**Kick-off: explosion-proof tracked inspection robot with arm and hand**

Refinery and chemical plant operators want their gas rounds done without sending people in. The robot patrols alone, reads gauges, checks for gas, and picks up or moves small objects. It has to work where a leak may already have happened, so it must suit Zone 1, gas group IIB + H2, temperature class T3, outdoors and in rain.

**Where it goes**
- Plant stairs up to 45° with risers of 200 to 220 mm, at 1 km/h on the flat
- At most 500 mm wide; turns on a 1 m landing
- No higher than 700 mm when travelling, to pass under pipe runs
- If power fails on a stair it stays put, and a fitter can free it by hand

**What it does**
- Handles 1 kg, with the gripping point up to 1.3 m above the floor
- Runs 2 hours on its own 24 V supply, then recharges within 2.5 hours
- Weighs 70 kg, so that a crew can lift it out

**What it must fit**
Our docking station exists. Its contactless charging pad faces the robot's right side at mid-length, with its centre 92 mm above the floor. Its nozzle gives plant air at 7 bar, 240 mm above the floor and 8 mm behind the pad's centre. No electrical contact may be made or broken in the open.

**Money and means**
We plan 30 robots a year at a works cost under €90,000 each. All dedicated tooling together may cost €60,000. We are a machining shop with no foundry, and two fitters do all the assembly, so big units must be finished and tested on the bench before they are joined. Customers service the robot on site with hand tools.

## Design

## What the stairs and the gas ask for

I calculate with 80 kg, because protected housings are heavy. On a 45° stair the pull along the slope is 80 × 9.81 × sin 45° = 555 N. With 220 mm risers the nosings lie 311 mm apart, and the robot should always rest on at least two of them.

The other hard case is an electrical fault in a hydrogen leak. Everything that can spark must be enclosed, and whatever stays live after a shutdown needs protection of its own.

## Three choices that set the layout

| Question | Option | Result |
|---|---|---|
| Running gear | Short tracks, axles 509 mm apart | 509/311 = 1.6 nosings; at times it rests on one and pitches |
| | Long fixed tracks, axles 1,077 mm apart | 3.5 nosings, but about 1.26 m long: no turn on a 1 m landing |
| | **Short tracks with four swinging flippers** | 1,077 mm between tip axles on stairs; needs 0.84 m to turn with flippers up |
| Gas protection | Whole hull flameproof | At 10 bar the floor, 252 mm wide between its edges, needs 252 × √(0.5 × 1/150) = 14.5 mm of aluminium |
| | **Pressurized hull, flameproof battery case** | A 5 mm floor serves, at 2 kPa |
| Hull | Casting | Thinner walls, but patterns and a foundry we don't have |
| | **Two milled shells, welded** | No tooling; heavier |

The tooling limit decides the hull. That money goes to drilling jigs and three rubber moulds: main belt, flipper belt and fingertip cap.

## Tracks and flippers within 450 mm

The hull is 290 mm wide. Beneath it, two main belts of 123 mm enclose the chassis frames, which hold motors and drivers. The 28 mm flipper belts run outside them.

Each side has one track motor and one flipper motor, both driving through 17, 31 and 50 teeth. The track gearhead of 25:1 makes 74:1 in all, and the flipper gearhead of 256:1 makes 753:1. A 20 mm shaft runs through hollow stub axles and joins the two flippers of a pair.

If 60% of the weight rests on one pair at full lever, it needs 0.6 × 785 N × 0.284 m = 134 N m. The motor's brake slips at 68 × 50/17 = 200 N m. Should one flipper take all of that, its 28 mm key presses the beam with 20 kN/(22 × 2.5 mm) = 364 MPa. That is over the yield of 6061, so the outer beams are 7075.

The main belt goes on slack. Rollers over each axle then lift it on toothless lanes, set by jack screws.

## An arm that folds over the deck

The shoulder lies in a turret, between a finned half with the drive and a black half with the second bearing. The arm folds back and the forearm returns over it, about 630 mm high with the fingers wide open. Upright, the arm would stand about 1.5 m high, far over the 700 mm limit. The lidar sits in the nose.

| Axis | Needed | Available |
|---|---|---|
| Track, each | 278 N × 0.076 m = 21 N m | 35 N m |
| Flipper pair | 134 N m | 160 N m |
| Turret | 42 N m × sin(tilt), arm stretched to the rear | 24 N m, enough to 35° |
| Shoulder | 10 N m payload + 30 N m arm = 40 N m | 40 N m, no reserve |
| Elbow | 1 kg at 0.67 m, plus forearm and hand: 19 N m | 22 N m |
| Wrist roll and pitch | 1 kg at 0.21 m, plus the hand: about 3 N m | 5 N m each |
| Hand roll | 1 kg held 0.1 m off axis: 1 N m | 2.4 N m |

Arm masses are estimates: 2.5, 1.8 and 1.7 kg from shoulder to hand. The shoulder has a 160:1 strain wave set. Its brake holds 0.5 × 160 = 80 N m. The elbow's 30:1 worm fits inside a link 36 mm thick. Sealed servo actuators drive the wrist.

In the hand, a self-locking M6 screw pulls a rocking spider with 800 N, shared by three fingers. On its 19 mm lever each gets 267 N × 0.019 m = 5 N m. I expect about 30 N at a fingertip; holding 1 kg takes 9.8/(3 × 0.5) = 6.5 N.

## Keeping gas away from sparks

The station purges the hull: five changes of 45 l at 38 l/min take 6 minutes. One stream sweeps the arm from shoulder to hand. Flow switches must see both before the battery's contactors can close. On patrol a 0.6 l tank holds the pressure.

Cells, contactors and interlock board sit in the flameproof case. Its joint is 18 mm wide and leaves 9.75 mm between the room and the screw holes. At an assumed 10 bar a 4 mm floor under the pack would reach 0.43 × 1 × (104/4)² = 290 MPa, over the yield of 6061, so it is 6 mm thick: 0.43 × 1 × (104/6)² = 129 MPa. That leaves the long walls as the weakest place, 5 mm thick and 86 mm high between the rims: 0.5 × 1 × (86/5)² = 148 MPa. Acetal, PA12 and rubber on the outside are carbon-filled, so they hold no charge.

## Making thirty a year without a foundry

| Pieces | Material | Process and what it asks |
|---|---|---|
| Hull shells | 6061 | Milled, welded; main seal seats cut afterwards |
| Gear cases, frames, arm links, battery case | 6061 | Milled; pocket corners take the cutter's radius |
| Drums; flipper wheels | 6061; acetal | Turned, belt grooves milled |
| Track and flipper gears | 16MnCr5 | Hobbed, case-hardened, ground |
| Swing shafts | Hardened shaft steel | Cut from ground stock, so one diameter throughout |
| Side plates, box lids, wheel flanges | 6061 | Laser-cut, then drilled in jigs; side plates and lids also get milled seal grooves |
| Finger plates | 7075 | Laser-cut, pin holes reamed |
| Skids, tray | 5052 | Laser-cut and bent |
| Flipper covers, belt guides, finger pads | PA12 | Sintered; ribs and hooks need no tool |
| Belts, tip caps | Rubber | Pressed; belts over aramid cords |

Motors, reducers, bearings, seals, sensors, cells, valves and glass are bought.

## Cables, air and the two fitters

A drawer plug with a floating socket joins hull and chassis for power, signals and air. Two tapered pins align it first. Cables wind twice about the turret's hollow axis, which allows its 340° of turn. One cable loops outside the upper arm. Slip rings pass wrist roll and hand roll.

The gear case is closed first, then the chassis gets drums, belts, side plates, side boxes, link plates and flippers, so that it is tested whole. The hull is built with turret, arm and finally its floor, and set on the chassis between the link plates. Eight screws join them, at most 80 mm from the middle: at 144 mm, four would lie behind the raised flippers, whose belts reach in to about 105 mm at the front. Service loops let the floor hang while its leads are unplugged. Screws under the motor caps release the brakes of tracks and flippers, and a 2 mm key winds the grip back.

## Check against the brief

- **Zone 1, IIB + H2, T3; rain:** to be tested, including surface temperatures and the battery case's strength.
- **45° stairs:** torque and length suffice on paper; balance to be tested.
- **1 km/h:** met, 250°/s × 76.4 mm = 1.2 km/h.
- **Patrolling alone, reading gauges, checking for gas:** lidar, cameras and a four-gas detector are fitted; all three tasks are to be tested, patrolling alone only once the rear has its distance sensor (see the weak spots).
- **Width 500 mm:** met, 450 mm.
- **1 m landing:** the room suffices, 0.84 m, but the turn itself isn't shown. The main belts' middles lie 163 mm apart and the axles 509 mm, so the belts must skid sideways; the pull this takes has to be worked out, then tried.
- **Height 700 mm:** met, about 630 mm.
- **Holding without power, release by hand:** brakes and releases are fitted; holding on a stair to be tested. Released there, it runs down with 555 N, so the gear case has a 10 mm eye at each end for a rope, tied off first. Its 4 mm web sees 278 × 5/(10 × 4²/6) = 52 MPa in each half. A lashing eye in the deck's M4 threads wouldn't do: only 10 mm up, the pull bends the screw's core with 555 × 10/3.04 = 1,826 MPa.
- **1 kg at 1.3 m:** reach met, 1.45 m; lifting to be tested, since the level, stretched arm uses all of the shoulder's rated torque. The controller must hold the shoulder to 36 N m, a limit still to be programmed, so that a loaded arm stretches fully only 26° or more off level: 40 × cos 26° = 36 N m.
- **2 hours:** to be tested. 24 V × 15 Ah = 360 Wh allows 180 W on average, and steady climbing takes more.
- **Recharge in 2.5 hours:** 15 Ah/8 A = 1.9 hours plus the final taper; to be tested.
- **70 kg:** missed. I estimate just under 80 kg, the price of milled walls. May it stay so if four people lift it, at 20 kg each? Where each can grip it safely must be tried first.
- **Station:** places met, without open contacts: coil centre 92 mm up at mid-length, air inlet 240 mm up and 8 mm behind it. The coil lies 225 − 190 = 35 mm inside the robot's width, so its power across that gap must be measured at the pad.
- **Bench-built units, service with hand tools:** chassis with flippers and hull with arm are each finished before they are joined; belt changes on site are to be tested.
- **€90,000 and €60,000 of tooling:** not costed; both must be priced before release, with the drilling jigs among the tooling. The milled hull, laser-cut plates, sintered plastics and only three moulds serve them.

Weak spots, all still open:
- The tank holds 0.6 × 7 = 4.2 l of free air, so all leaks together may take 35 ml/min over two hours. A leak test of the first robot must show that, or the tank must grow.
- The lidar sees little behind the nose; the rear has only one camera of its own. A distance sensor there, itself fit for Zone 1, must stop the tracks before they reach anyone. That need is missed: the sensor's reach against the stopping distance, its view past the flippers and its safe channel have to be worked out, since the barrier's five channels are taken.
- At brake slip the flipper pinion loads its motor's bearings with 4.3 kN, briefly over their 4 kN. The motor's maker must fit stronger ones or set the brake to slip lower.
- The arm must stay folded on stairs. From 20° of measured tilt, where the turret needs 42 × sin 20° = 14 N m, the controller must let the arm do nothing but fold, even with the tracks at rest, and drive the tracks only with the arm folded and its brakes on; the model has no such lock yet. At 45° the turret would need 42 × sin 45° = 30 N m, more than its 24 N m.

The model that follows doesn't have the rear sensor yet. I can't release it before that is in, works cost and tooling are priced, and the weight is agreed.

design.py (build123d, millimetres) builds the pieces and their assembly, and ends with product, the parts list, where each made piece names the folder of its shop programs. Part 1 of 6:

FILE: design.py
"""Explosion-proof tracked inspection robot: two main tracks, four flippers, a pressurized hull, a six-axis arm and a three-finger hand."""

import math
from contextlib import contextmanager
from functools import cache

from build123d import *


# ---- Pose, in degrees
FRONT_RAISE, REAR_RAISE = 108.75, 101.25  # flippers above level
SLEW, SHOULDER_RAISE, FOREARM_RAISE, STOWED = 95, 104.5, 27, 177
WRIST_ROLL, WRIST_PITCH, HAND_ROLL, FINGER_SPREAD = 0, -25, 5, 26

# ---- Tracks. Running gear is drawn with x along the robot, y up from the axles and z out from the middle plane.
AXLE_HEIGHT, HALF_WIDTH = 92, 225
BELT_PITCH, BELT_TOOTH, BELT_BACK, LUG_HEIGHT = 20, 5, 3, 14  # T20 profile
HUB_TEETH, TIP_TEETH, HUB_R, TIP_R = 24, 31, 75, 97.3
MAIN_BELT_TEETH, MAIN_LUGS, FLIPPER_BELT_TEETH, FLIPPER_LUGS = 75, 25, 56, 20
BELT_CORDS, BELT_SLACK = (0.7, 2.1), 1.2  # the cords' layer over the land, about the pitch line; a main belt goes on slack
ROLLER_R, ROLLER_LIFT, ROLLER_WIDTH = 18, 4.8, 16  # rollers over both axles lift the belt: 4.8 takes up 2.5 and gives about 400 N of tension, 9.5 takes up 6.8
TENSION_PIVOT, TENSION_ARM, TENSION_LUG, JACK_DROP, JACK_LEG = (179, 52), 16, 14, 30, 11.5
AXLE = ((MAIN_BELT_TEETH - HUB_TEETH) * BELT_PITCH - BELT_SLACK) / 4
MAIN_BELT, LUG_NOTCHES = (20, 143), ((37, 51), (68, 82))
BELT_MIDDLE, ROLLER_LANES = sum(MAIN_BELT) / 2, ((40, 59), (104, 123))  # the belt has no teeth where the rollers run
DRUM, DRUM_BAND, DRUM_BORE_R, DRUM_HUB_R, DRUM_END, DRUM_CORD_AT = (19.5, 143.5), 20, 64.5, 25, 177, 23
DRUM_WAIST, DRUM_WEB, IDLER_DRUM_TURN, BUSH_SEAT = (29.5, 32), 3, 8, 3
FLIPPER, FLIPPER_BELT, TENSIONER_THROW = 284, (171, 199), 2
INNER_BEAM, INNER_PLATE, OUTER_BEAM, BEAM_HUB_END = (160, 166), (166, 168), (202, 212), 214
BELT_FLOAT, FLANGE_THICK, FLANGE_RISE = 0.5, 2, 2  # both wheels of a flipper have a flange on each side of the belt
WHEEL_FACE = (FLIPPER_BELT[0] - BELT_FLOAT, FLIPPER_BELT[1] + BELT_FLOAT)
COVER_BASE, COVER_HUB_TOP, COVER_TIP_TOP, COVER_RIB_TOP, COVER_WALL = OUTER_BEAM[0], 221, 217, 216, 2
COVER_DISC_R, COVER_HUB_R, COVER_TIP_R = 83, HUB_R + FLANGE_RISE, TIP_R + FLANGE_RISE  # past the round hub the rim lies 1 under the belt's back, so that a stair's nosing meets rubber
COVER_WINDOW, COVER_RIB, COVER_RIM = (104, 134), 17, 6
BEAM_TONGUE, COVER_HOOK = (FLIPPER + 11, FLIPPER + 16), 2.5  # the cover's tip hooks under the beam's end
SHAFT_D, KEY_WIDTH, KEY_SEAT, KEYWAY, HEX_FLATS, END_FLOAT = 20, 6, 6.5, 12.8, 25, 0.2

# ---- Chassis
CASE_R, CASE_HALF, CASE_ROOM, NECK_LENGTH, NECK_TOP = 65, 16, 12, 128, 103
DRIVE_MODULE, WHEEL_TEETH, IDLER_TEETH, PINION_TEETH, GEAR_FACE = 2, 50, 31, 17, (0.5, 11.5)
MOTOR_SHAFT, SPLINE_ROOT, SPLINE_WIDTH, SPLINES, MOTOR_PILOT = 16, 13, 3.5, 6, 52  # planetary gearhead, size 70, with an ISO 14 spline
DRIVE_BACKLASH, FINE_BACKLASH, GEAR_SEAT = 0.15, 0.12, 35.016
IDLER_HUB_END = GEAR_FACE[1] - 0.6  # leaves the two idlers on a pin end play between their three washers
IDLER_AT = AXLE - DRIVE_MODULE * (WHEEL_TEETH + IDLER_TEETH) / 2
MOTOR_AT = IDLER_AT - DRIVE_MODULE * (IDLER_TEETH + PINION_TEETH) / 2
FRAME_LENGTH, FRAME_WALL, FRAME_END, SIDE = 336, 4, 140, 145
BOX_LENGTH, BOX_HEIGHT, BOX_FLOOR, BOX_END, BOX_LID = 164, 140, 148.5, 198, 4
SLIDE_WIDTH, SLIDE_THICK, SLIDE_RAMP, SLIDE_TOE, FRAME_CORNER, LINK_PLATE = 40, 5, 25, 20, 12, 3
NECK_PLUG, NECK_LEDGE, NECK_GLAND, IDLER_WASHER = (56, 16), (83, 95), (77, 7), 24
ROPE_EYE, ROPE_TAB = (AXLE + 71, 5), (AXLE + 80, 5)  # the eye's place and radius; its tab's end, level with the drums' flanges, and half height
SOCKET_SCREW, SOCKET_FLOAT, GUIDE_PIN = (36, 4.5), 0.5, (8, 22, 6)  # a guide pin's length in the case, its length above, and its taper

# ---- Hull, in the robot's own frame
FLOOR, FLOOR_THICK, SEAM, DECK, SIDE_WALL, CHEEK_WALL, INLET_WALL, HULL_CORNER = 200, 5, 318, 370, 7, 14, 12, 10.5
WELD_STOCK = 0.5  # left on the seal faces until the shells are welded
HULL_SIDE = [(-246, SEAM), (-204, DECK), (250, DECK), (340, SEAM), (337, 298), (315, 240), (255, FLOOR), (-200, FLOOR), (-223, 213)]
LOWER_STEPS = [(214, 268), (226, 286), (240, 307), (270, 321), (298, 332)]  # floor and back of each step inside
UPPER_STEPS = [(326, -210, 310), (334, -210, 296), (342, -200, 282), (350, -200, 268), (358, -200, 255), (365.5, 74, 242)]  # roof, front and back
GROOVE_PITCH, GROOVE_FIRST, GROOVES, GROOVE_WIDTH, GROOVE_DEPTH = 16, -232, 36, 3.5, 2.5
LIDAR_Y, NOSE_R, CAP_SEAT, CAP_R, CAP_TOP, FRONT_WALL = -282, 76, 345, 72, 378, -216
NOSE_BACK, NOSE_RIDGE, NOSE_BLEND = -160, -250, 40
CRADLE, LIDAR_FOOT, GLASS_R, GLASS_FOOT = (228, 266), 250, 60, 262
LIDAR_CABLE, GLASS_GAP = 5.5, 0.5  # over the lidar's foot; under the hull
LEAD_SLOT, LEAD_FLOOR, INLET_SEAT, BONDED_M12 = 15, LIDAR_FOOT - 2, 3, 1.5
ANTENNA_X, ANTENNA_LEAN, ANTENNA_PAD, ANTENNA_SPACING = 100, 13, (166, 386), 48
REAR_SLOPE, REAR_PANEL, INLET_AT, CONVERTER_AT, CONVERTER_PITCH = 30, (256, 80), (8, 240), (-56, 293), (144, 86)

# ---- Turret, drawn facing forward
TURRET_Y, TURRET_R, DECK_SEAT, DECK_RING, DECK_HOLE_R = -70, 136, 371, (362, 376), 116
TURRET_PLATE, TURRET_ROOF, TURRET_TOP, SLOT_HALF, BLACK_FACE = (377, 384), 458, 462, 32, 92
FIN_PITCH, FIN_GAP, FIN_ROOT_R, FIN_FLOOR = 16, 13, 124, 459
SLEW_BEARING, SLEW_GEAR, SLEW_MODULE, SLEW_TEETH, SLEW_PINION_TEETH = (347, 362), (333, 343), 1.5, 110, 18
SLEW_MOTOR_AT = -SLEW_MODULE * (SLEW_TEETH + SLEW_PINION_TEETH) / 2
SHOULDER_BACK, SHOULDER_HEIGHT = 30, 421
REDUCER_R, REDUCER_SPIGOT_R, CUP_R, CIRCULAR_SPLINE, CUP_FOOT = 35, 27, 25.4, (53, 60), 34  # strain wave component set, size 20
OUTPUT_BEARING, SLEW_PILOT = (26, 33), 2

# ---- Arm. Links are drawn with x along them and z to the robot's right.
UPPER_ARM, FOREARM, ELBOW_OFFSET, LINK_DEPTH, UPPER_HALF, FORE_HALF, TRIM = 368, 452, 42, 40, 18, 19, 2
ROOT_R, ELBOW_R, LID = 32, 44, 3
ELBOW = (UPPER_ARM, -ELBOW_OFFSET)
WORM_MODULE, WORM_WHEEL_TEETH, WORM_PITCH_D, WORM_LENGTH = 1.5, 30, 15, 20
WORM_Y = -ELBOW_OFFSET + (WORM_MODULE * WORM_WHEEL_TEETH + WORM_PITCH_D) / 2
CARRIER, WORM_STEADY = (UPPER_ARM - 50, UPPER_ARM - 18), (11, 19)  # the needle bearing lies so far past the elbow's axis
FORE_END, EAR_AT, EAR_SPREAD, BARREL_END, BARREL_R = 292, 316, 31, 386, 28
MICROPHONE_LEAD, WRIST_BEARING = 345, 19
SERVO_REACH, HEAD_HALF, HEAD_FRONT, YOKE_ARM, DISC_R = 8, 26, 56, 7, 29
WRIST_SERVO, HAND_SERVO_SIZE = (42, 38), (38, 30)  # diameter and length behind the flange

# ---- Hand. A finger is drawn with x along the hand and y out from its axis.
PALM_R, PALM, FINGER_ANGLES, KNUCKLE, PHALANX = 40, (6, 10), (180, 50, -50), (60, 35), 66
TIE_ROOT, TIE_END, LEVER, SPIDER_PIN = (56, 44), (0, -10), (-3, -19), (53, 13)
FINGER_PLATE, INNER_LAYER, OUTER_LAYER, TIP_AT, PIN_D, PIN_HOLE, HAND_CAMERA_AT = 2.5, 1.6, 4.3, 38, 3, 3.1, 48
SPIDER_TILT, LINK_SLOT, LINK_HOLE, TIP_CORE = 5, 1.9, 3.4, (2.5, 18)
GRIP_MODULE, NUT_TEETH, GRIP_PINION_TEETH, GRIP_GEAR, GRIP_ANGLE, GRIP_THREAD = 0.8, 50, 20, (6.5, 9.5), -117, 6  # the motor stands between two fingers, on the left
GRIP_BEARING, GRIP_FACE, GRIP_BLOCK, GRIP_NECK, GRIP_COLLAR, GRIP_FLATS = (10.5, 18.5), 13, 25, 39.5, (31, 33.5), 10
CAN_BORE_R, CAN_R, CAN_FOOT, GRIP_MOTOR_END = 12.4, 13.6, 19, 71.5
NUT_TOP, NUT_ROOM = GRIP_COLLAR[0] - 9.5, GRIP_COLLAR[0] - 9

PITCH = {2: 0.4, 2.5: 0.45, 3: 0.5, 4: 0.7, 5: 0.8, 6: 1, 6.35: 1.27, 8: 1.25, 12: 1.5, 16: 1.5, 22: 1.5}
CLEARANCE = {2: 2.4, 2.5: 2.9, 3: 3.4, 4: 4.5, 5: 5.5, 6: 6.6, 8: 9}
CORD, CORD_GROOVE, CORD_DEPTH, CORD_LAND = 1.5, 2, 1.15, 2  # O-ring cord, squeezed 23%
STUB_CORD, MOTOR_CAP_CORD, HATCH_CORD, DECK_CORD, CAP_CORD, GLASS_CORD, FOOT_CORD = 39.2, 33.7, 16, 122, 57, 57.5, 4.75  # radii
NECK_SPONGE, GLASS_SPONGE = (3.2, 4, 4, 3), (3.2, 4, 4, 2.5)  # sponge seals: width and height, and their groove's; each is squeezed by 1
LEAD_IN, PRESS, BOND = 0.5, 0.01, 0.015  # on the radius: tight in a press fit, clear for retaining compound
GRIP_SEAT_R = 13 + BOND  # bearing 6000 is set in with high-strength retaining compound and its activator
NUT_RING, RACE_RING, RING_PLAY = (4.8, 1), (5.3, 0.8), 0.1  # the groove's radius and the ring's thickness: DIN 471 10x1 and snap ring SB 10
RACE_END = SPIDER_PIN[0] + 1.5


def polar(r, angle, centre=(0, 0)):
    return centre[0] + r * math.cos(math.radians(angle)), centre[1] + r * math.sin(math.radians(angle))


def ring(d, count, start=0, centre=(0, 0)):
    return [polar(d / 2, start + k * 360 / count, centre) for k in range(count)]


def both(points):
    return [(s * x, y) for x, y in points for s in (1, -1)]


def four(x, y):
    return both([(x, y), (x, -y)])


# ---- Hole patterns, shared by the pieces that they join
CASE_SCREWS = [polar(59.5, a, (AXLE, 0)) for a in (0, 55, -55)] + [(230, 59.5), (230, -59.5), (95, 40), (95, -40), (54, 88)]
FRAME_SCREWS = [p for x in (30, 100, 150) for p in four(x, 56.5)]
STUB_SCREWS, GEARHEAD_SCREWS, RIM_SCREWS = ring(66, 6), ring(62, 4, 45), ring(2 * DRUM_BORE_R + 8, 6, 7.5)
HUB_SCREWS, MOTOR_CAP_SCREWS = ring(41, 5), ring(74, 4, 45)
HUB_FLANGE_SCREWS = ring(2 * HUB_R - 11, 6, 180 / HUB_TEETH)  # both sets stand in the middle of teeth
TIP_FLANGE_SCREWS = [polar(TIP_R - 5.5, (round(k * TIP_TEETH / 8) + 0.5) * 360 / TIP_TEETH) for k in range(8)]
BOX_SCREWS, BOX_LID_SCREWS, MODULE_SCREWS = four(62, 42), four(26, 65) + four(77, 65), both([(48, -8)])
DRIVER_SCREWS, BOX_CABLE, SLIDE_SCREWS = both([(56, -16)]), (0, 36), both([(100, 0), (150, 0)])
LINK_LOWER, LINK_UPPER, SKID_SCREWS = [(100, 56.5), (150, 56.5)], [(32, 115), (80, 115)], both([(100, -56.5), (150, -56.5)])
BEAM_POSTS, COVER_SCREW = [(105, 0), (160, 0)], (135, 0)
BEAM_SCREWS = BEAM_POSTS + [(FLIPPER, TENSIONER_THROW)]
EYE_SCREWS, NECK_DOWEL, LIDAR_PINS = both([(8, 272)]), (54, 6), ring(88.9, 2, 90)
FLOOR_SCREWS = both([(136, y) for y in (-170, -95, -20, 20, 95, 165, 230)] + [(x, y) for x in (35, 100) for y in (-193, 248)])
DECK_SCREW_R = 132
DECK_SCREWS, CAP_SCREWS = ring(2 * DECK_SCREW_R, 12, 15), both([polar(64, 65), polar(64, -65)])
CRADLE_SCREWS, BAFFLE_SCREWS, HATCH_SCREWS, HULL_DOWELS = both([(70, 240), (105, 240)]), both([(108, 292)]), four(42, 30), both([(137, -224)])
SLEW_INNER, SLEW_OUTER, SLEW_BRACKET_SCREWS = ring(144, 8, 22.5), ring(188, 8, 22.5), both([(26, -105)])
SLEW_MOTOR_SCREWS = ring(26, 4, 45, (0, SLEW_MOTOR_AT))
FINNED_SCREWS, BLACK_SCREWS = [(36, -105), (36, -15), (36, 100), (88, -75), (88, 75)], [(-36, -105), (-36, -15), (-36, 100), (-85, -88), (-85, 88)]
ARM_DRIVER_SCREWS = [(-59, -34), (-59, -98)]
TURRET_CABLES, GUIDE_AT = both([(51, -14)]), (26.5, -95)
SHIELD_PEAK, SHIELD_R, SHIELD_FOOT, SHIELD_RECESS = (0, 45), 24, 58, 2.5
SHIELD_SCREWS = [polar(18, a, SHIELD_PEAK) for a in range(-30, 211, 60)]
REDUCER_SCREWS, STATOR_SCREWS, BRAKE_SCREWS = both([polar(43, 20), polar(43, -20)]), ring(62, 12, 15), ring(32, 2, 90)
OUTPUT_SCREWS, TURRET_DOWELS = [polar(12, s * a) for a in (45, 90, 135) for s in (1, -1)], [(36, -60), (36, 80)]
REDUCER_DOWELS, OUTPUT_DOWELS = ring(86, 2), ring(24, 2)  # carry the shoulder's torque
ENCODER_SCREWS, ROOT_SCREWS = both([(13, 0)]), ring(53, 4, 45)
TRIM_SCREWS, BLOCK_SCREWS = [(80, 0), (180, 0)], [(266, 11), (302, 11)]
BLOCK_LID_SCREWS, KNEE_SCREWS = [(x, -y) for x, y in BLOCK_SCREWS], [(319, 9), (313, -21)]  # threaded into the lid
EDGE_SCREWS, DRUM_RECESS = [(352, -10), (338, -42)], (34, 55, 1.2)  # threaded into the lid; radius, angle and depth
DRUM_SCREWS, CARRIER_SCREWS = [polar(32, a, ELBOW) for a in (10, -50, -110, -165)], [(CARRIER[0] + 5, 4), (CARRIER[0] + 15, 4)]
CARRIER_DOWELS = [(CARRIER[0] + x, WORM_Y - 9) for x in (12, 27)]  # take the worm's thrust; the lid's screws lie in line with them
CHEEK_SCREWS, FORE_SCREWS = [(x, ELBOW_OFFSET + s * 12) for x in (64, 92) for s in (1, -1)], [(255, ELBOW_OFFSET)]
EARS = [(EAR_AT, ELBOW_OFFSET + s * EAR_SPREAD) for s in (1, -1)]
BARREL_SCREWS, SERVO_SCREWS, SERVO_OUTPUT, PALM_SCREWS = ring(22, 4, 45), ring(47, 4, 45), ring(20, 4, 45), [polar(34, a) for a in (78, -78, 156, -156)]
KNUCKLE_SCREWS, PAD_PINS, TIP_PINS = (27.5, 35.5), [(28, -10), (42, -12)], [(TIP_AT - 11, 0), (TIP_AT - 4, 0)]
BATTERY_Y, BATTERY_ROOM, BATTERY_HEIGHT, BATTERY_WALL, BATTERY_LID_THICK, PACK_FLOOR = 156, (192, 104), 110, 5, 10, 6
FLAME_PATH, FLAME_SCREW = 18, 12.5  # the joint's width, and from the room to the screws, which leaves 9.75 to their holes
BATTERY_SIZE, BATTERY_RIMS = tuple(v + 2 * FLAME_PATH for v in BATTERY_ROOM), (8, BATTERY_HEIGHT - 16)
PACK_AT, CONTACTORS, CONTACTOR_PITCH, CHARGE_RELAY = -25.5, [(70, 32), (70, -32)], 36, (70, 0)
CHARGE_FUSE, DOCK_SUPPLY = (-66, 0), (41.5, 38)  # on the pack, and under the lid
CONTACTOR_SCREWS = [(x + s * CONTACTOR_PITCH / 2, y) for x, y in CONTACTORS + [CHARGE_RELAY] for s in (1, -1)]
SCREW_X, SCREW_Y = (v / 2 + FLAME_SCREW for v in BATTERY_ROOM)
BATTERY_SCREWS, BATTERY_FEET = four(SCREW_X, SCREW_Y) + four(SCREW_X / 3, SCREW_Y) + both([(SCREW_X, 0)]), four(107, 30)
TANK_AT, TANK_R, SADDLES, TRAY_AT, TRAY_HEIGHT = (-72, 246), 36, (-130, -20), (72, -62), 22
TRAY_FEET, BOARD_SIZE, BOARD_SCREWS, VALVE_AT = four(30, 104), (100, 70), four(45, 30), (-70, 69)


# ---- Features
@contextmanager
def boss(low, high, plane=Plane.XY, mode=Mode.ADD):
    """Extrudes the sketch drawn inside from low to high."""
    with BuildSketch(mode=Mode.PRIVATE) as sketch:
        yield sketch
    extrude(plane.offset(low) * sketch.sketch, amount=high - low, dir=plane.z_dir, mode=mode)


def pocket(low, high, plane=Plane.XY):
    return boss(low, high, plane, Mode.SUBTRACT)


def outline(*points, mode=Mode.ADD):
    area = sum(a[0] * b[1] - a[1] * b[0] for a, b in zip(points, points[1:] + points[:1]))
    Polygon(*(points if area > 0 else points[::-1]), align=None, mode=mode)


def rect(x0, x1, y0, y1, r=0, mode=Mode.ADD):
    with Locations(((x0 + x1) / 2, (y0 + y1) / 2)):
        RectangleRounded(x1 - x0, y1 - y0, r, mode=mode) if r else Rectangle(x1 - x0, y1 - y0, mode=mode)


def discs(points, r, mode=Mode.ADD):
    with Locations(*points):
        Circle(r, mode=mode)


def tangent(point, centre, r, side):
    """Where a line from point touches the circle."""
    dx, dy = point[0] - centre[0], point[1] - centre[1]
    return polar(r, math.degrees(math.atan2(dy, dx) + side * math.acos(r / math.hypot(dx, dy))), centre)


def taper(a, ra, b, rb, mode=Mode.ADD):
    """Two circles and the tangents between them."""
    way, lean = math.degrees(math.atan2(b[1] - a[1], b[0] - a[0])), math.degrees(math.acos((ra - rb) / math.dist(a, b)))
    p = [polar(r, way + t, c) for c, r, t in ((a, ra, lean), (a, ra, 180), (a, ra, -lean), (b, rb, -lean), (b, rb, 0), (b, rb, lean))]
    add(Face(Wire([Edge.make_three_point_arc(*p[:3]), Edge.make_line(p[2], p[3]), Edge.make_three_point_arc(*p[3:]), Edge.make_line(p[5], p[0])])), mode=mode)


def ease(sketch, r, outer=True):
    """Rounds the sketch's outer corners (what a cutter leaves in a pocket), or its inner ones (round a boss)."""
    corners = []
    for vertex in sketch.sketch_local.vertices():
        ends = [(e, e.position_at(0) - Vector(vertex)) for e in sketch.sketch_local.edges() if any(vertex.is_same(v) for v in e.vertices())]
        ways = [e.tangent_at(0) if gap.length < 1e-5 else -e.tangent_at(1) for e, gap in ends]
        if len(ways) == 2 and (middle := ways[0] + ways[1]).length > 0.05:
            if any(f.is_inside(Vector(vertex) + middle.normalized() * 0.05) for f in sketch.sketch_local.faces()) == outer:
                corners.append(vertex)
    fillet(corners, r)


def turned(*points, at=Location(), mode=Mode.ADD):
    """Revolves a half section about z. A point is (r, z), or (r, z, c) for a corner with a chamfer c."""
    section = []
    for before, p, after in zip(points[-1:] + points[:-1], points, points[1:] + points[:1]):
        corner = Vector(p[0], 0, p[1])
        section += [corner + (Vector(q[0], 0, q[1]) - corner).normalized() * p[2] for q in (before, after)] if len(p) > 2 else [corner]
    add(at * Solid.revolve(Face(Wire.make_polygon(section)), 360, Axis.Z), mode=mode)


def stepped(*steps, bore=0, at=Location(), mode=Mode.ADD):
    """A round body from z of the first step, with (r, z) at the end of each further one."""
    z, points = steps[0], []
    for r, top in steps[1:]:
        points += [(r, z), (r, top)]
        z = top
    turned((bore, steps[0]), *points, (bore, z), at=at, mode=mode)


def on(z, points):
    return [Pos(x, y, z) for x, y in points]


def under(z, points):
    return [Pos(x, y, z) * Rot(180, 0, 0) for x, y in points]


def facing(way, points):
    return [Plane(p, z_dir=way).location for p in points]


def framed(frame, places):
    return [frame * p for p in places]


HOLES, LEAD_INS = [], []  # (kind, place, half section) of each hole made so far, and (place, diameter) of each lead-in, for the machining programs


def sunk_shape(places, *section, kind="plain"):
    HOLES.extend((kind, p, section) for p in places)
    cutter = Solid.revolve(Face(Wire.make_polygon([(r, 0, z) for r, z in ((0, 0), *section, (0, section[-1][1]))])), 360, Axis.Z)
    add([p * cutter for p in places], mode=Mode.SUBTRACT)


def lead_in(places, d):
    """The chamfer at the mouth of a seat."""
    LEAD_INS.extend((p, d) for p in places)
    for p in places:
        turned((0, 0), (d / 2 + LEAD_IN, 0), (d / 2 - LEAD_IN, -2 * LEAD_IN), (0, -2 * LEAD_IN), at=p, mode=Mode.SUBTRACT)


def drilled(places, d, depth):
    sunk_shape(places, (d / 2, 0), (d / 2, -depth))


def reamed(places, d, depth):
    sunk_shape(places, (d / 2, 0), (d / 2, -depth), kind="reamed")


def pinned(places, d, depth):
    """Reamed under size, so that an m6 dowel is 0.02 tight."""
    reamed(places, d - 0.01, depth)


def threaded(places, m, depth):
    """A thread right through."""
    sunk_shape(places, (m / 2, 0), (m / 2, -depth), kind="thread")


def cleared(places, m, depth):
    drilled(places, CLEARANCE[m], depth)


def tapped(places, m, depth):
    """A blind thread, with the tap drill two pitches deeper."""
    core = round(m - PITCH[m], 1) / 2
    sunk_shape(places, (m / 2, 0), (m / 2, -depth), (core, -depth), (core, -depth - 2 * PITCH[m]), kind="thread")


def countersunk(places, m, depth):
    head, hole = 1.12 * m, CLEARANCE[m] / 2
    sunk_shape(places, (head, 0), (hole, hole - head), (hole, -depth))


def counterbored(places, m, d, head, depth):
    sunk_shape(places, (d / 2, 0), (d / 2, -head), (CLEARANCE[m] / 2, -head), (CLEARANCE[m] / 2, -depth))


def loop(x0, x1, y0, y1, r):
    with BuildSketch(mode=Mode.PRIVATE) as inside:
        rect(x0, x1, y0, y1, r)
    return inside.face()


def band(inside, width):
    """A strip round a face, with its middle CORD_LAND outside the edge."""
    for e, mode in ((width / 2, Mode.ADD), (-width / 2, Mode.SUBTRACT)):
        add(Face(inside.outer_wire().offset_2d(CORD_LAND + e)), mode=mode)


def cord_groove(inside, face, way):
    """The groove for an O-ring round inside, in a face that looks up (1) or down (-1)."""
    with pocket(*sorted((face, face - way * CORD_DEPTH))):
        band(inside, CORD_GROOVE)


def round_groove(r, face, way, centre=(0, 0)):
    with pocket(*sorted((face, face - way * CORD_DEPTH))):
        discs([centre], r + CORD_GROOVE / 2)
        discs([centre], r - CORD_GROOVE / 2, Mode.SUBTRACT)


def involute(module, teeth, backlash, addendum=1):
    """A 20 degree gear's outline, with a tooth on +x."""
    pitch_r, pressure = module * teeth / 2, math.radians(20)
    base, root, tip = pitch_r * math.cos(pressure), pitch_r - 1.25 * module, pitch_r + addendum * module

    def half(r):
        roll = math.acos(min(base / r, 1))
        return math.degrees((math.pi * module - 2 * backlash) / (4 * pitch_r) + math.tan(pressure) - pressure - math.tan(roll) + roll)

    start, edges = max(base, root), []
    for k in range(teeth):
        a, step = k * 360 / teeth, 360 / teeth
        rise, fall = ([polar(r, a + s * half(r)) for r in (start, (2 * start + tip) / 3, tip)] for s in (-1, 1))
        edges += [Edge.make_three_point_arc(*rise), Edge.make_three_point_arc(rise[2], polar(tip, a), fall[2]), Edge.make_three_point_arc(*fall[::-1])]
        gap = [polar(root, a + half(root)), polar(root, a + step / 2), polar(root, a + step - half(root))]
        edges.append(Edge.make_three_point_arc(*gap))
        if start > root:
            edges += [Edge.make_line(fall[0], gap[0]), Edge.make_line(gap[2], polar(start, a + step - half(start)))]
    return Face(Wire(edges))


def keyway(d, width, reach, low, high):
    with pocket(low, high):  # DIN 6885 hub keyway
        rect(d / 4, reach, -width / 2, width / 2)


def belt_grooves(r, teeth, low, high):
    with pocket(low, high) as grooves:
        with PolarLocations(0, teeth):
            outline((r - BELT_TOOTH - 0.3, -3.8), (r + 2, -6.5), (r + 2, 6.5), (r - BELT_TOOTH - 0.3, 3.8))
        fillet([v for v in grooves.vertices() if math.hypot(v.X, v.Y) < r], 2.6)


def belt_arcs(wheels):
    """Each wheel (centre, r), taken anticlockwise, with the angles at which the belt meets and leaves it."""
    ways = [math.degrees(math.atan2(b[1] - a[1], b[0] - a[0]) - math.acos((ra - rb) / math.dist(a, b))) for (a, ra), (b, rb) in zip(wheels, wheels[1:] + wheels[:1])]
    return [(centre, r, meet % 360, meet % 360 + (leave - meet) % 360) for (centre, r), meet, leave in zip(wheels, ways[-1:] + ways, ways)]


def belt_face(wheels, extra, mode=Mode.ADD):
    """All within extra of a belt's inner face."""
    arcs = [[polar(r + extra, a, centre) for a in (meet, (meet + leave) / 2, leave)] for centre, r, meet, leave in belt_arcs(wheels)]
    add(Face(Wire([e for p, q in zip(arcs, arcs[1:] + arcs[:1]) for e in (Edge.make_three_point_arc(*p), Edge.make_line(p[2], q[0]))])), mode=mode)


def belt_places(wheels, count, first=0.0):
    """Even steps round a belt's inner face, from the far side of its first wheel; x points outward."""
    cord, arcs = BELT_PITCH * HUB_TEETH / math.tau - HUB_R, belt_arcs(wheels)
    runs = [(math.radians(leave - meet) * (r + cord), math.dist(polar(r, leave, centre), polar(following[1], leave, following[0]))) for (centre, r, meet, leave), following in zip(arcs, arcs[1:] + arcs[:1])]
    length, places = sum(map(sum, runs)), []
    for k in range(count):
        s = (math.radians(180 - arcs[0][2]) * (arcs[0][1] + cord) + (k + first) / count * length) % length
        for (centre, r, meet, _), (wrap, straight) in zip(arcs, runs):
            if 0 <= s < wrap + straight:
                angle = meet + math.degrees(min(s, wrap) / (r + cord))
                places.append(Pos(*centre) * Rot(0, 0, angle) * Pos(r, max(s - wrap, 0)))
            s -= wrap + straight
    return places


def belt_cords(wheels, low, high, mode=Mode.ADD):
    with boss(low + 2, high - 2, mode=mode):
        belt_face(wheels, BELT_CORDS[1])
        belt_face(wheels, BELT_CORDS[0], Mode.SUBTRACT)


def belt(wheels, teeth, lugs, low, high, lanes=()):
    with boss(low, high):
        belt_face(wheels, BELT_BACK)
        belt_face(wheels, 0, Mode.SUBTRACT)
        with Locations(*belt_places(wheels, teeth)):
            outline((-BELT_TOOTH, -2.6), (1, -4.8), (1, 4.8), (-BELT_TOOTH, 2.6))
        with Locations(*belt_places(wheels, lugs, 0.5)):
            outline((BELT_BACK - 2, -11), (BELT_BACK + LUG_HEIGHT, -4), (BELT_BACK + LUG_HEIGHT, 4), (BELT_BACK - 2, 11))
    for lane in lanes:
        with pocket(*lane):
            belt_face(wheels, 0)
    belt_cords(wheels, low, high, Mode.SUBTRACT)
    with pocket(low, high):  # left by the core's noses, on which the cords lie
        with Locations(*belt_places(wheels, teeth, 0.5)):
            rect(-1, BELT_CORDS[0] + 0.02, -0.5, 0.5)


ROLLER_HEIGHT = HUB_R + ROLLER_LIFT - ROLLER_R
MAIN_WHEELS = [((0, 0), HUB_R), ((2 * AXLE, 0), HUB_R), ((2 * AXLE, ROLLER_HEIGHT), ROLLER_R), ((0, ROLLER_HEIGHT), ROLLER_R)]
FLIPPER_WHEELS = [((0, 0), HUB_R), ((FLIPPER, 0), TIP_R)]


# ---- Chassis
def bossed_room(length, height, screws, boss_r, cutter_r):
    """The inside of a box, with a boss round each screw of its lid, so that the seal runs inside the screws."""
    with BuildSketch(mode=Mode.PRIVATE) as room:
        Rectangle(length, height)
        for x, y in screws:
            if boss_r < length / 2 - abs(x) < 3 * boss_r:
                taper((x, y), boss_r, (math.copysign(length / 2 + 9, x), y), boss_r, Mode.SUBTRACT)
            else:
                discs([(x, y)], boss_r, Mode.SUBTRACT)
        ease(room, cutter_r)
    return room.face()


# What each O-ring runs round
FRAME_CORD = loop(FRAME_WALL - FRAME_LENGTH / 2, FRAME_LENGTH / 2 - FRAME_WALL, FRAME_WALL - CASE_R, CASE_R - FRAME_WALL, 9)
FRAME_ROOM = bossed_room(FRAME_LENGTH - 2 * FRAME_WALL, 2 * (CASE_R - FRAME_WALL), FRAME_SCREWS, 6.3, 8.2)
BOX_ROOM, BOX_FOOT_CORD = bossed_room(BOX_LENGTH - 8, BOX_HEIGHT - 8, BOX_LID_SCREWS, 5.6, 6.5), loop(-74, 74, -47.5, 47.5, 4)
SOCKET_SEAT = Plane((SOCKET_SCREW[0], NECK_LEDGE[1], SOCKET_SCREW[1]), z_dir=(0, 1, 0)).location
CAMERA_GLAND = Plane((-NECK_LENGTH / 2, *NECK_GLAND), z_dir=(-1, 0, 0)).location
TENSION_FACE = BELT_MIDDLE - TENSION_ARM / 2


def make_gear_case():
    """Half of the spine between the belts. Two alike close over the gears with liquid gasket."""
    with BuildPart() as case:
        with boss(0, CASE_HALF) as shape:
            SlotCenterToCenter(2 * AXLE, 2 * CASE_R)
            rect(-AXLE - 34, AXLE + 34, 0, CASE_R)  # pads for the track cameras
            rect(-NECK_LENGTH / 2, NECK_LENGTH / 2, 0, NECK_TOP)
            rect(-ROPE_TAB[0], ROPE_TAB[0], -ROPE_TAB[1], ROPE_TAB[1], 3)  # a tab at each end for a rope
            ease(shape, 6, outer=False)
        with pocket(0, CASE_ROOM) as room:
            discs(both([(AXLE, 0)]), 54)
            Rectangle(2 * AXLE, 100)
            for x, y in four(95, 50):
                rect(x - 7, x + 7, y - 17, y + 17, 6.9, Mode.SUBTRACT)
            rect(-44, 44, 40, NECK_LEDGE[0])  # cable way up the neck
            ease(room, 5.5)
        with pocket(0, 9):  # for the neck's socket, whose ears lie on the two ledges
            rect(-29.5, 29.5, 40, NECK_TOP)
            rect(-44, 44, NECK_LEDGE[1], NECK_TOP + 10, 2.6)
        with pocket(0, CASE_HALF):
            RectangleRounded(160, 84, 10)
            discs(both([(AXLE, 0)]), 27)  # stub axle pilots
            discs(both([(MOTOR_AT, 0)]), MOTOR_PILOT / 2)
        for s in (1, -1):  # each idler's pin is tight in one half, and sealed into the other with retaining compound
            reamed(on(CASE_HALF, [(s * IDLER_AT, 0)]), 12 - 0.03 * s, CASE_HALF)
        for s in (1, -1):
            countersunk(framed(Pos(s * AXLE, 0), under(CASE_ROOM, STUB_SCREWS)), 4, 4)
            countersunk(framed(Pos(s * MOTOR_AT, 0), under(CASE_ROOM, GEARHEAD_SCREWS)), 5, 4)
            round_groove(STUB_CORD, CASE_HALF, 1, (s * AXLE, 0))
        counterbored(on(CASE_HALF, CASE_SCREWS), 4, 7.6, 5, CASE_HALF)
        tapped(under(0, [(-x, y) for x, y in CASE_SCREWS]), 4, 11)
        counterbored(under(0, FRAME_SCREWS), 4, 7.6, 9, CASE_HALF)
        cord_groove(FRAME_CORD, CASE_HALF, 1)
        tapped(facing((0, 1, 0), both_ends(EYE_SCREWS[0][1], CASE_R, EYE_SCREWS[0][0])), 3, 7)
        reamed(facing((0, 1, 0), [(NECK_DOWEL[0], NECK_TOP, NECK_DOWEL[1])]), 5.03, GUIDE_PIN[0] + 1)  # the guide pin is set with retaining compound
        tapped([SOCKET_SEAT], 3, 7)
        threaded([CAMERA_GLAND], 8, NECK_LENGTH / 2 - 42)  # for a track camera's lead
        with pocket(-10, 10, Plane.XZ):  # half of each rope eye; the other case half closes it
            discs(both([(ROPE_EYE[0], 0)]), ROPE_EYE[1])
    return case.part


def both_ends(x, y, z):
    return [(x, y, z), (-x, y, z)]


def make_chassis_frame():
    """The pressurized box inside a main belt, with a lug for a tension arm at each end."""
    with BuildPart() as frame:
        with boss(CASE_HALF, FRAME_END):
            RectangleRounded(FRAME_LENGTH, 2 * CASE_R, FRAME_CORNER)
        with boss(TENSION_FACE - TENSION_LUG, TENSION_FACE) as lugs:
            RectangleRounded(FRAME_LENGTH, 2 * CASE_R, FRAME_CORNER)
            for x, y in both([TENSION_PIVOT]):
                taper((x, y), 8.5, (math.copysign(FRAME_LENGTH / 2 - 13, x), y - 4), 14)
            ease(lugs, 8.2, outer=False)
        with pocket(CASE_HALF, FRAME_END):
            add(FRAME_ROOM)
        tapped(on(FRAME_END, FRAME_SCREWS) + under(CASE_HALF, FRAME_SCREWS), 4, 11)
        tapped(facing((0, -1, 0), [(x, -CASE_R, BELT_MIDDLE) for x, _ in SLIDE_SCREWS]), 4, 9)
        threaded(on(TENSION_FACE, both([TENSION_PIVOT])), 8, TENSION_LUG)
    return frame.part


def make_side_plate():
    with BuildPart() as plate:
        with boss(FRAME_END, SIDE):
            RectangleRounded(FRAME_LENGTH, 2 * CASE_R, FRAME_CORNER)
            discs(both([(MOTOR_AT, 0)]), 32, Mode.SUBTRACT)
            discs([BOX_CABLE], 10, Mode.SUBTRACT)
        cord_groove(FRAME_ROOM, FRAME_END, -1)
        cord_groove(BOX_FOOT_CORD, SIDE, 1)
        for centre in both([(MOTOR_AT, 0)]):
            round_groove(MOTOR_CAP_CORD, SIDE, 1, centre)
        countersunk(on(SIDE, [p for p in FRAME_SCREWS if abs(p[0]) < BOX_LENGTH / 2]), 4, 5)
        cleared(on(SIDE, [p for p in FRAME_SCREWS if abs(p[0]) > BOX_LENGTH / 2]), 4, 5)
        threaded(on(SIDE, BOX_SCREWS + MODULE_SCREWS + DRIVER_SCREWS), 4, 5)
        threaded(on(SIDE, [(x + s * MOTOR_AT, y) for x, y in MOTOR_CAP_SCREWS for s in (1, -1)]), 3, 5)
    return plate.part


def make_motor_cap():
    with BuildPart() as cap:
        turned((30, -3), (31.95, -3, 0.4), (31.95, 0), (41, 0), (41, 2.5, 0.4), (33, 2.5), (33, 15.5, 4), (0, 15.5), (0, 13), (27.5, 13), (30, 10.5))
        cleared(on(2.5, MOTOR_CAP_SCREWS), 3, 2.5)
    return cap.part


SLIDE_FLAT = FRAME_LENGTH / 2 - FRAME_CORNER


def make_belt_slide():
    """Under the frame. Its ends are bent up round the frame's corners, so that the teeth of a lifted belt meet a ramp."""
    centre, lean = (SLIDE_FLAT, -FRAME_CORNER), 90 - SLIDE_RAMP
    with BuildPart() as slide:
        with boss(-SLIDE_WIDTH / 2, SLIDE_WIDTH / 2, Plane.XZ):
            discs([centre], FRAME_CORNER + SLIDE_THICK)
            discs([centre], FRAME_CORNER, Mode.SUBTRACT)
            outline(centre, polar(40, 90, centre), polar(40, lean, centre), mode=Mode.INTERSECT)
            with Locations(Pos(*centre) * Rot(0, 0, -SLIDE_RAMP)):
                rect(0, SLIDE_TOE, FRAME_CORNER, FRAME_CORNER + SLIDE_THICK)
            rect(0, SLIDE_FLAT, 0, SLIDE_THICK)
            mirror(about=Plane.YZ)
        countersunk(on(SLIDE_THICK, SLIDE_SCREWS), 4, SLIDE_THICK)
    return slide.part


ROLLER_AT = (AXLE - TENSION_PIVOT[0], ROLLER_HEIGHT - TENSION_PIVOT[1])
JACK_SEAT = Plane((FRAME_LENGTH / 2 + JACK_LEG - TENSION_PIVOT[0], -JACK_DROP, 0), z_dir=(-1, 0, 0)).location


def make_tension_arm():
    """Holds two rollers over the axle, between the drum's toothed bands. A jack screw in its leg sets it against the frame, and its pivot screw clamps it."""
    half, leg = TENSION_ARM / 2, JACK_SEAT.position.X
    with BuildPart() as arm:
        with boss(-half, half) as shape:
            taper((0, 0), 8.5, ROLLER_AT, 7)
            discs([ROLLER_AT], 11)
            outline((leg, 0), (leg, -JACK_DROP - 7), (leg + 10, -JACK_DROP - 7), (leg + 10, -JACK_DROP + 7), (leg + 22, 0))
            ease(shape, 5.2, outer=False)
        with pocket(-half, half):
            taper((17, 1.2), 3.6, (ROLLER_AT[0] - 19, ROLLER_AT[1] - 2.4), 3.4)
        drilled(on(half, [(0, 0)]), 8.1, TENSION_ARM)
        pinned(on(half, [ROLLER_AT]), 16, TENSION_ARM)  # flanged bearings F688
        lead_in(on(half, [ROLLER_AT]) + under(-half, [ROLLER_AT]), 16)
        threaded([JACK_SEAT], 6, 10)
    return arm.part


ROLLER_END, ROLLER_BORE, BEARING_FLANGE = 40, 7.92, 1.1


def make_tension_roller():
    """Pressed on its axle until its neck meets the bearing."""
    neck, face = TENSION_ARM / 2 + BEARING_FLANGE, ROLLER_END - ROLLER_WIDTH
    with BuildPart() as roller:
        turned((ROLLER_BORE / 2, neck, 0.4), (5.2, neck), (5.2, neck + 1), (7, neck + 1), (7, face), (ROLLER_R, face, 1), (ROLLER_R, ROLLER_END, 1), (ROLLER_BORE / 2, ROLLER_END))
    return roller.part


def make_link_plate():
    """Carries the hull past the upper run of the main belt."""
    with BuildPart() as plate:
        with boss(0, LINK_PLATE) as shape:
            outline((24, 121), (174, 121), (159, 49), (BOX_LENGTH / 2 + 2, 49), (BOX_LENGTH / 2 + 2, BOX_HEIGHT / 2 + 1), (24, BOX_HEIGHT / 2 + 1))
            fillet(shape.vertices(), 2)
        cleared(on(LINK_PLATE, LINK_LOWER + LINK_UPPER), 4, LINK_PLATE)
    return plate.part


SKID_THICK, SKID_UNDER, SKID_REACH, SKID_TAB = 3, -75, 26, (88, 160)


def make_skid():
    """A runner under the side box, with two tabs bent up to the side plate."""
    t, bent = SKID_THICK, 2 * SKID_THICK
    with BuildPart() as skid:
        with boss(-SKID_UNDER - t, -SKID_UNDER, Plane.XZ):
            outline(*[(s * x, z) for s in (1, -1) for x, z in [(SKID_TAB[1], bent), (SKID_TAB[1], 12), (SKID_TAB[1] - 40, SKID_REACH)][::s]])
        for low, high in (SKID_TAB, (-SKID_TAB[1], -SKID_TAB[0])):
            with boss(low, high, Plane.YZ):
                discs([(SKID_UNDER + bent, bent)], bent)
                discs([(SKID_UNDER + bent, bent)], bent - t, Mode.SUBTRACT)
                rect(SKID_UNDER, SKID_UNDER + bent, 0, bent, mode=Mode.INTERSECT)
                rect(SKID_UNDER + bent, -49, 0, t)
        cleared(on(t, SKID_SCREWS), 4, t)
    return skid.part


GRIP_PLATE = Plane((0, BOX_HEIGHT / 2, 177), (1, 0, 0), (0, 1, 0)).location
GRIP_PLATE_SCREWS = both([(BOX_LID_SCREWS[0][0], 0)])
GAS_PORTS = facing((1, 0, 0), [(BOX_LENGTH / 2, y, 178) for y in (30, -30)])  # in the left box's rear wall


def make_side_box(grip=False):
    """The left one is open to the plant's air, for the gas detector; the right one is pressurized."""
    with BuildPart() as box:
        with boss(SIDE, BOX_END):
            RectangleRounded(BOX_LENGTH, BOX_HEIGHT, 5)
        with pocket(BOX_FLOOR, BOX_END):
            add(BOX_ROOM)
        tapped(on(BOX_END, BOX_LID_SCREWS), 3, 8)
        cleared(on(BOX_FLOOR, BOX_SCREWS + MODULE_SCREWS), 4, BOX_FLOOR - SIDE)
        drilled(on(BOX_FLOOR, [BOX_CABLE]), 20, BOX_FLOOR - SIDE)
        if grip:
            tapped(framed(GRIP_PLATE, on(0, GRIP_PLATE_SCREWS)), 3, 7)
        else:
            threaded(GAS_PORTS, 16, 4)
    return box.part


def make_charger_box():
    return make_side_box(grip=True)


def make_box_grip():
    with BuildPart() as grip:
        with boss(0, 5):
            RectangleRounded(63, 18, 3)
            rect(-20.5, 20.5, -15, 3, 3, Mode.SUBTRACT)
        countersunk(on(5, GRIP_PLATE_SCREWS), 3, 5)
    return grip.part


def make_box_lid(window=False):
    with BuildPart() as lid:
        with boss(0, BOX_LID):
            RectangleRounded(BOX_LENGTH, BOX_HEIGHT, 5)
            if window:
                RectangleRounded(BOX_LENGTH - 24, BOX_HEIGHT - 32, 6, mode=Mode.SUBTRACT)
        cord_groove(BOX_ROOM, 0, -1)
        countersunk(on(BOX_LID, BOX_LID_SCREWS), 3, BOX_LID)
    return lid.part


def make_window_frame():
    return make_box_lid(window=True)


EYE_FRONT, EYE_HEIGHT = 323, 74


def make_camera_housing():
    """Sits on the nose of the gear case; drawn with y toward its window and z up from the axles."""
    with BuildPart() as housing:
        with boss(-CASE_HALF, CASE_HALF, Plane.YZ) as shape:
            outline((262, CASE_R), (292.5, CASE_R), (292.5, EYE_HEIGHT - 18), (EYE_FRONT, EYE_HEIGHT - 18), (EYE_FRONT, EYE_HEIGHT + 18), (280, EYE_HEIGHT + 18), (262, EYE_HEIGHT + 12))
            ease(shape, 3.2, outer=False)
        front = Plane((0, EYE_FRONT, EYE_HEIGHT), (1, 0, 0), (0, 1, 0))
        with pocket(-4, 0, front):
            RectangleRounded(22, 26, 3.2)
        drilled([front.location], 18, 26)
        drilled(facing((0, -1, 0), [(0, 262, EYE_HEIGHT)]), 5, 38)
        counterbored(on(EYE_HEIGHT + 18, EYE_SCREWS), 3, 6, 17, 27)
    return housing.part


# ---- Axles
def make_stub_axle():
    with BuildPart() as stub:
        turned((23.5 - PRESS, CASE_ROOM, 0.3), (26.98, CASE_ROOM, 0.4), (26.98, CASE_HALF), (42, CASE_HALF, 0.4), (42, 22, 0.4), (22.5, 22), (22.5, 29, 0.5), (20, 29),
               (20, 146, 0.5), (15, 146, 0.4), (15, 19.6), (21, 19.6), (21, 19), (23.5 - PRESS, 19))
        threaded(on(22, STUB_SCREWS), 4, 6)
    return stub.part


def make_drum():
    """Main pulley: two toothed bands with a waist between them for the tension rollers, and a hub that carries the flipper's wheel."""
    (low, high), (bore, waist), hollow = DRUM, DRUM_WAIST, DRUM_BAND - DRUM_WEB
    with BuildPart() as drum:
        turned((DRUM_BORE_R, low, 0.5), (HUB_R, low), (HUB_R, low + DRUM_BAND), (waist, low + DRUM_BAND), (waist, high - DRUM_BAND), (HUB_R, high - DRUM_BAND), (HUB_R, high), (waist, high), (waist, INNER_BEAM[0] - 0.5, 0.5),
               (DRUM_HUB_R - 0.03, INNER_BEAM[0] - 0.5), (DRUM_HUB_R - 0.03, DRUM_END, 0.5), (16 - PRESS, DRUM_END, 0.4), (16 - PRESS, 170), (15, 170), (15, 157), (HEX_FLATS / 2 + 0.05, 157), (HEX_FLATS / 2 + 0.05, 147, 2),
               (24, 147), (24, 146), (26 - PRESS, 146), (26 - PRESS, 139, 0.4), (bore, 139), (bore, low + hollow), (DRUM_BORE_R, low + hollow))
        stepped(high - hollow, (DRUM_BORE_R, high), bore=waist, mode=Mode.SUBTRACT)
        with pocket(147, 157):
            RegularPolygon(HEX_FLATS / 2 + 0.05, 6, major_radius=False)
        belt_grooves(HUB_R, HUB_TEETH, low, high)
        tapped(under(low, RIM_SCREWS) + on(high, RIM_SCREWS), 3, 9)
        sunk_shape(on(DRUM_END, HUB_SCREWS), (3, 0), (3, -BUSH_SEAT))
        tapped(on(DRUM_END - BUSH_SEAT, HUB_SCREWS), 4, 10)
    return drum.part


def make_drum_flange():
    pilot, root, low, high = DRUM_BORE_R - 0.05, DRUM_BORE_R - CORD_DEPTH, DRUM_CORD_AT - CORD_GROOVE / 2, DRUM_CORD_AT + CORD_GROOVE / 2
    with BuildPart() as flange:
        turned((DRUM_BORE_R - 4, 17), (80, 17, 0.5), (80, DRUM[0], 0.5), (pilot, DRUM[0]), (pilot, low), (root, low), (root, high), (pilot, high), (pilot, 26, 0.5), (30.5, 26), (30.5, 30), (29, 30), (29, 38, 0.5),
               (24, 38), (24, 36), (26 - PRESS, 36), (26 - PRESS, 28.5), (27.5, 28.5), (27.5, 23, 0.4), (DRUM_BORE_R - 4, 23))
        countersunk(under(17, RIM_SCREWS), 3, 2.5)
    return flange.part


def make_guide_disc():
    with BuildPart() as disc:
        with boss(0, 3):
            Circle(81)
            Circle(32.25, mode=Mode.SUBTRACT)
        countersunk(on(3, RIM_SCREWS), 3, 3)
    return disc.part


def axle_gear(bore):
    low, high = GEAR_FACE
    with boss(low, high):
        add(involute(DRIVE_MODULE, WHEEL_TEETH, DRIVE_BACKLASH))
    turned((0, high), (19, high), (19, CASE_ROOM), (GEAR_SEAT / 2, CASE_ROOM), (GEAR_SEAT / 2, 19, 0.4), (0, 19))
    drilled(on(19, [(0, 0)]), bore, 19)
    drilled(on(high, ring(64, 8, 22.5)), 18, high)


def make_track_gear():
    with BuildPart() as gear:
        axle_gear(HEX_FLATS + 0.1)
        with pocket(0, 19):
            RegularPolygon(HEX_FLATS / 2 + 0.05, 6, major_radius=False)
    return gear.part


def make_flipper_gear():
    with BuildPart() as gear:
        axle_gear(SHAFT_D)
        with pocket(0, 19):  # two DIN 6885 keyways
            Rectangle(2 * KEYWAY, KEY_WIDTH)
    return gear.part


def make_idler_gear():
    with BuildPart() as gear:
        with boss(*GEAR_FACE):
            add(involute(DRIVE_MODULE, IDLER_TEETH, DRIVE_BACKLASH))
            Circle(8, mode=Mode.SUBTRACT)
        stepped(IDLER_HUB_END, (IDLER_WASHER / 2 + 0.3, GEAR_FACE[1]), mode=Mode.SUBTRACT)  # for the outer thrust washer
        drilled(on(GEAR_FACE[1], ring(38, 6)), 10, 11)
    return gear.part

def spline_outline(clear):
    """The corners of a straight-sided spline's teeth, with a clearance all round."""
    half, foot = SPLINE_WIDTH / 2 + clear, SPLINE_ROOT / 2 - 1
    tooth = [(foot, -half), (MOTOR_SHAFT / 2 - 0.2 + 4 * clear, -half), (MOTOR_SHAFT / 2 - 0.2 + 4 * clear, half), (foot, half)]
    return [polar(math.hypot(x, y), k * 360 / SPLINES + math.degrees(math.atan2(y, x))) for k in range(SPLINES) for x, y in tooth]


def make_drive_pinion():
    with BuildPart() as pinion:
        with boss(*GEAR_FACE):
            add(involute(DRIVE_MODULE, PINION_TEETH, DRIVE_BACKLASH))
            Circle(SPLINE_ROOT / 2, mode=Mode.SUBTRACT)
            outline(*spline_outline(BOND), mode=Mode.SUBTRACT)
    return pinion.part


def make_drive_sleeve():
    """Hexagon tube from the track gear to the drum; the swing shaft runs through it."""
    with BuildPart() as sleeve:
        with boss(GEAR_FACE[0], 157):
            RegularPolygon(HEX_FLATS / 2, 6, major_radius=False)
            Circle(10.5, mode=Mode.SUBTRACT)
        turned((0, GEAR_FACE[0]), (15, GEAR_FACE[0], 3), (15, 157, 3), (0, 157), mode=Mode.INTERSECT)  # lead-ins
    return sleeve.part


# The hub caps bear on the shaft's ends and leave the beams their end float, so that the screws' pull crosses no bearing
SHAFT_END, SHAFT_KEYS = BEAM_HUB_END + END_FLOAT, ((11.75, 22), (195, 28), (-195, 28))


def make_swing_shaft():
    with BuildPart() as shaft:
        turned((0, -SHAFT_END), (SHAFT_D / 2, -SHAFT_END, 1), (SHAFT_D / 2, SHAFT_END, 1), (0, SHAFT_END))
        for span, keys in (((KEY_SEAT, SHAFT_D), SHAFT_KEYS), ((-SHAFT_D, -KEY_SEAT), SHAFT_KEYS[:1])):
            with pocket(*span, Plane.YZ):  # DIN 6885 key seats
                for z, length in keys:
                    with Locations((0, z)):
                        SlotOverall(length, KEY_WIDTH - 2 * PRESS, rotation=90)
        tapped(on(SHAFT_END, [(0, 0)]) + under(-SHAFT_END, [(0, 0)]), 8, 18)
    return shaft.part


def make_main_belt():
    with BuildPart() as track:
        belt(MAIN_WHEELS, MAIN_BELT_TEETH, MAIN_LUGS, *MAIN_BELT, ROLLER_LANES)
        for low, high in LUG_NOTCHES:
            with pocket(low, high):
                belt_face(MAIN_WHEELS, 30)
                belt_face(MAIN_WHEELS, BELT_BACK + 2, Mode.SUBTRACT)
    return track.part


# ---- Flippers, drawn with x from the axle to the tip
def make_flipper_belt():
    with BuildPart() as track:
        belt(FLIPPER_WHEELS, FLIPPER_BELT_TEETH, FLIPPER_LUGS, *FLIPPER_BELT)
    return track.part


HUB_WHEEL_HOLES = ring(41, 5, 3.75) + ring(41, 5, 41.25)  # for the drive bushes; two sets, which differ by half a tooth
HUB_RIM_R, TIP_RIM_R = 64, 87


def make_hub_wheel():
    """Five steel bushes in the drum's hub drive it, and take the screws' pull."""
    (low, high), back = WHEEL_FACE, WHEEL_FACE[0] - FLANGE_THICK
    with BuildPart() as wheel:
        turned((HUB_RIM_R, back), (COVER_HUB_R, back), (COVER_HUB_R, low, 0.5), (HUB_R, low), (HUB_R, high), (HUB_RIM_R, high), (HUB_RIM_R, DRUM_END + 6), (15.7, DRUM_END + 6), (15.7, DRUM_END),
               (DRUM_HUB_R, DRUM_END), (DRUM_HUB_R, DRUM_END - 3, 0.4), (HUB_RIM_R, DRUM_END - 3))
        belt_grooves(HUB_R, HUB_TEETH, low, high)
        drilled(on(DRUM_END + 6, HUB_WHEEL_HOLES), 6, 6)
        drilled(on(DRUM_END + 6, ring(92, 8)), 25, 9)
        tapped(on(high, HUB_FLANGE_SCREWS), 3, 10)
    return wheel.part


def make_tip_wheel():
    (low, high), (inner, outer), back, seat = WHEEL_FACE, FLIPPER_BELT, WHEEL_FACE[0] - FLANGE_THICK, 11.96  # bearings 6802, tight in acetal
    with BuildPart() as wheel:
        turned((seat, inner, 0.3), (TIP_RIM_R, inner), (TIP_RIM_R, back), (COVER_TIP_R, back), (COVER_TIP_R, low, 0.5), (TIP_R, low), (TIP_R, high), (TIP_RIM_R, high), (TIP_RIM_R, outer), (seat, outer, 0.3),
               (seat, outer - 5), (10.5, outer - 5), (10.5, inner + 5), (seat, inner + 5))
        belt_grooves(TIP_R, TIP_TEETH, low, high)
        with pocket(low, high) as windows:
            Circle(TIP_RIM_R)
            Circle(19, mode=Mode.SUBTRACT)
            with PolarLocations(50, 5):
                Rectangle(100, 6, mode=Mode.SUBTRACT)
            ease(windows, 6.5)
        tapped(on(high, TIP_FLANGE_SCREWS), 3, 10)
    return wheel.part


def wheel_flange(inside, outside, holes):
    """Screwed to a wheel once the belt is on."""
    with BuildPart() as flange:
        with boss(0, FLANGE_THICK):
            Circle(outside)
            Circle(inside, mode=Mode.SUBTRACT)
        countersunk(on(FLANGE_THICK, holes), 3, FLANGE_THICK)
    return flange.part


def make_hub_flange():
    return wheel_flange(HUB_RIM_R, COVER_HUB_R, HUB_FLANGE_SCREWS)


def make_tip_flange():
    return wheel_flange(TIP_RIM_R, COVER_TIP_R, TIP_FLANGE_SCREWS)


def make_tip_axle():
    """Its thread lies off centre, at half throw: a 16 spanner on its head sets the belt's tension, and the two screws clamp it."""
    with BuildPart() as axle:
        turned((0, INNER_PLATE[1]), (7.5, INNER_PLATE[1], 0.4), (7.5, FLIPPER_BELT[1]), (8.8, FLIPPER_BELT[1]), (8.8, OUTER_BEAM[0], 0.3), (0, OUTER_BEAM[0]))
        with pocket(FLIPPER_BELT[1] + 0.5, OUTER_BEAM[0]):
            Rectangle(20, 20)
            Rectangle(16, 20, mode=Mode.SUBTRACT)
        threaded(on(OUTER_BEAM[0], [(0, TENSIONER_THROW)]), 6, 40)
    return axle.part


def make_flipper_post():
    with BuildPart() as post:
        turned((0, INNER_PLATE[1]), (7, INNER_PLATE[1], 0.4), (7, OUTER_BEAM[0], 0.4), (0, OUTER_BEAM[0]))
        threaded(on(OUTER_BEAM[0], [(0, 0)]), 6, OUTER_BEAM[0] - INNER_PLATE[1])
    return post.part


def make_belt_guide():
    """Runners behind both straight runs of the flipper belt."""
    with BuildPart() as guide:
        with boss(INNER_PLATE[1], FLIPPER_BELT[1] - 1):
            taper((0, 0), HUB_R - 5.5, (FLIPPER, 0), TIP_R - 5.5)
            taper((0, 0), HUB_R - 9.5, (FLIPPER, 0), TIP_R - 9.5, Mode.SUBTRACT)
            rect(55, 215, -100, 100, mode=Mode.INTERSECT)
            for x, _ in BEAM_POSTS:
                reach = HUB_R - 7 + (TIP_R - HUB_R) * x / FLIPPER
                rect(x - 1.5, x + 1.5, -reach, reach)
        with boss(INNER_PLATE[1], FLIPPER_BELT[0] - BELT_FLOAT):  # lips
            taper((0, 0), COVER_HUB_R, (FLIPPER, 0), COVER_TIP_R)
            taper((0, 0), HUB_R - 9.5, (FLIPPER, 0), TIP_R - 9.5, Mode.SUBTRACT)
            rect(55, 215, -100, 100, mode=Mode.INTERSECT)
        with boss(sum(FLIPPER_BELT) / 2 - 2, sum(FLIPPER_BELT) / 2 + 1):  # web
            taper((0, 0), HUB_R - 5.5, (FLIPPER, 0), TIP_R - 5.5)
            rect(55, 215, -100, 100, mode=Mode.INTERSECT)
            Circle(HUB_R + 3, mode=Mode.SUBTRACT)
            discs([(FLIPPER, 0)], TIP_R + TENSIONER_THROW + 2, Mode.SUBTRACT)
        with boss(INNER_PLATE[1], OUTER_BEAM[0]):
            discs(BEAM_POSTS, 10)
        drilled(on(OUTER_BEAM[0], BEAM_POSTS), 14.4, 40)
    return guide.part


def make_inner_beam():
    with BuildPart() as beam:
        with boss(*INNER_BEAM) as shape:
            Circle(35)
            taper((0, 0), 17, (FLIPPER, 0), 17)
            ease(shape, 20, outer=False)
        drilled(on(INNER_BEAM[1], [(0, 0)]), 55, 6)  # polymer bush 50 x 55
        countersunk(under(INNER_BEAM[0], BEAM_SCREWS), 6, 6)
    return beam.part
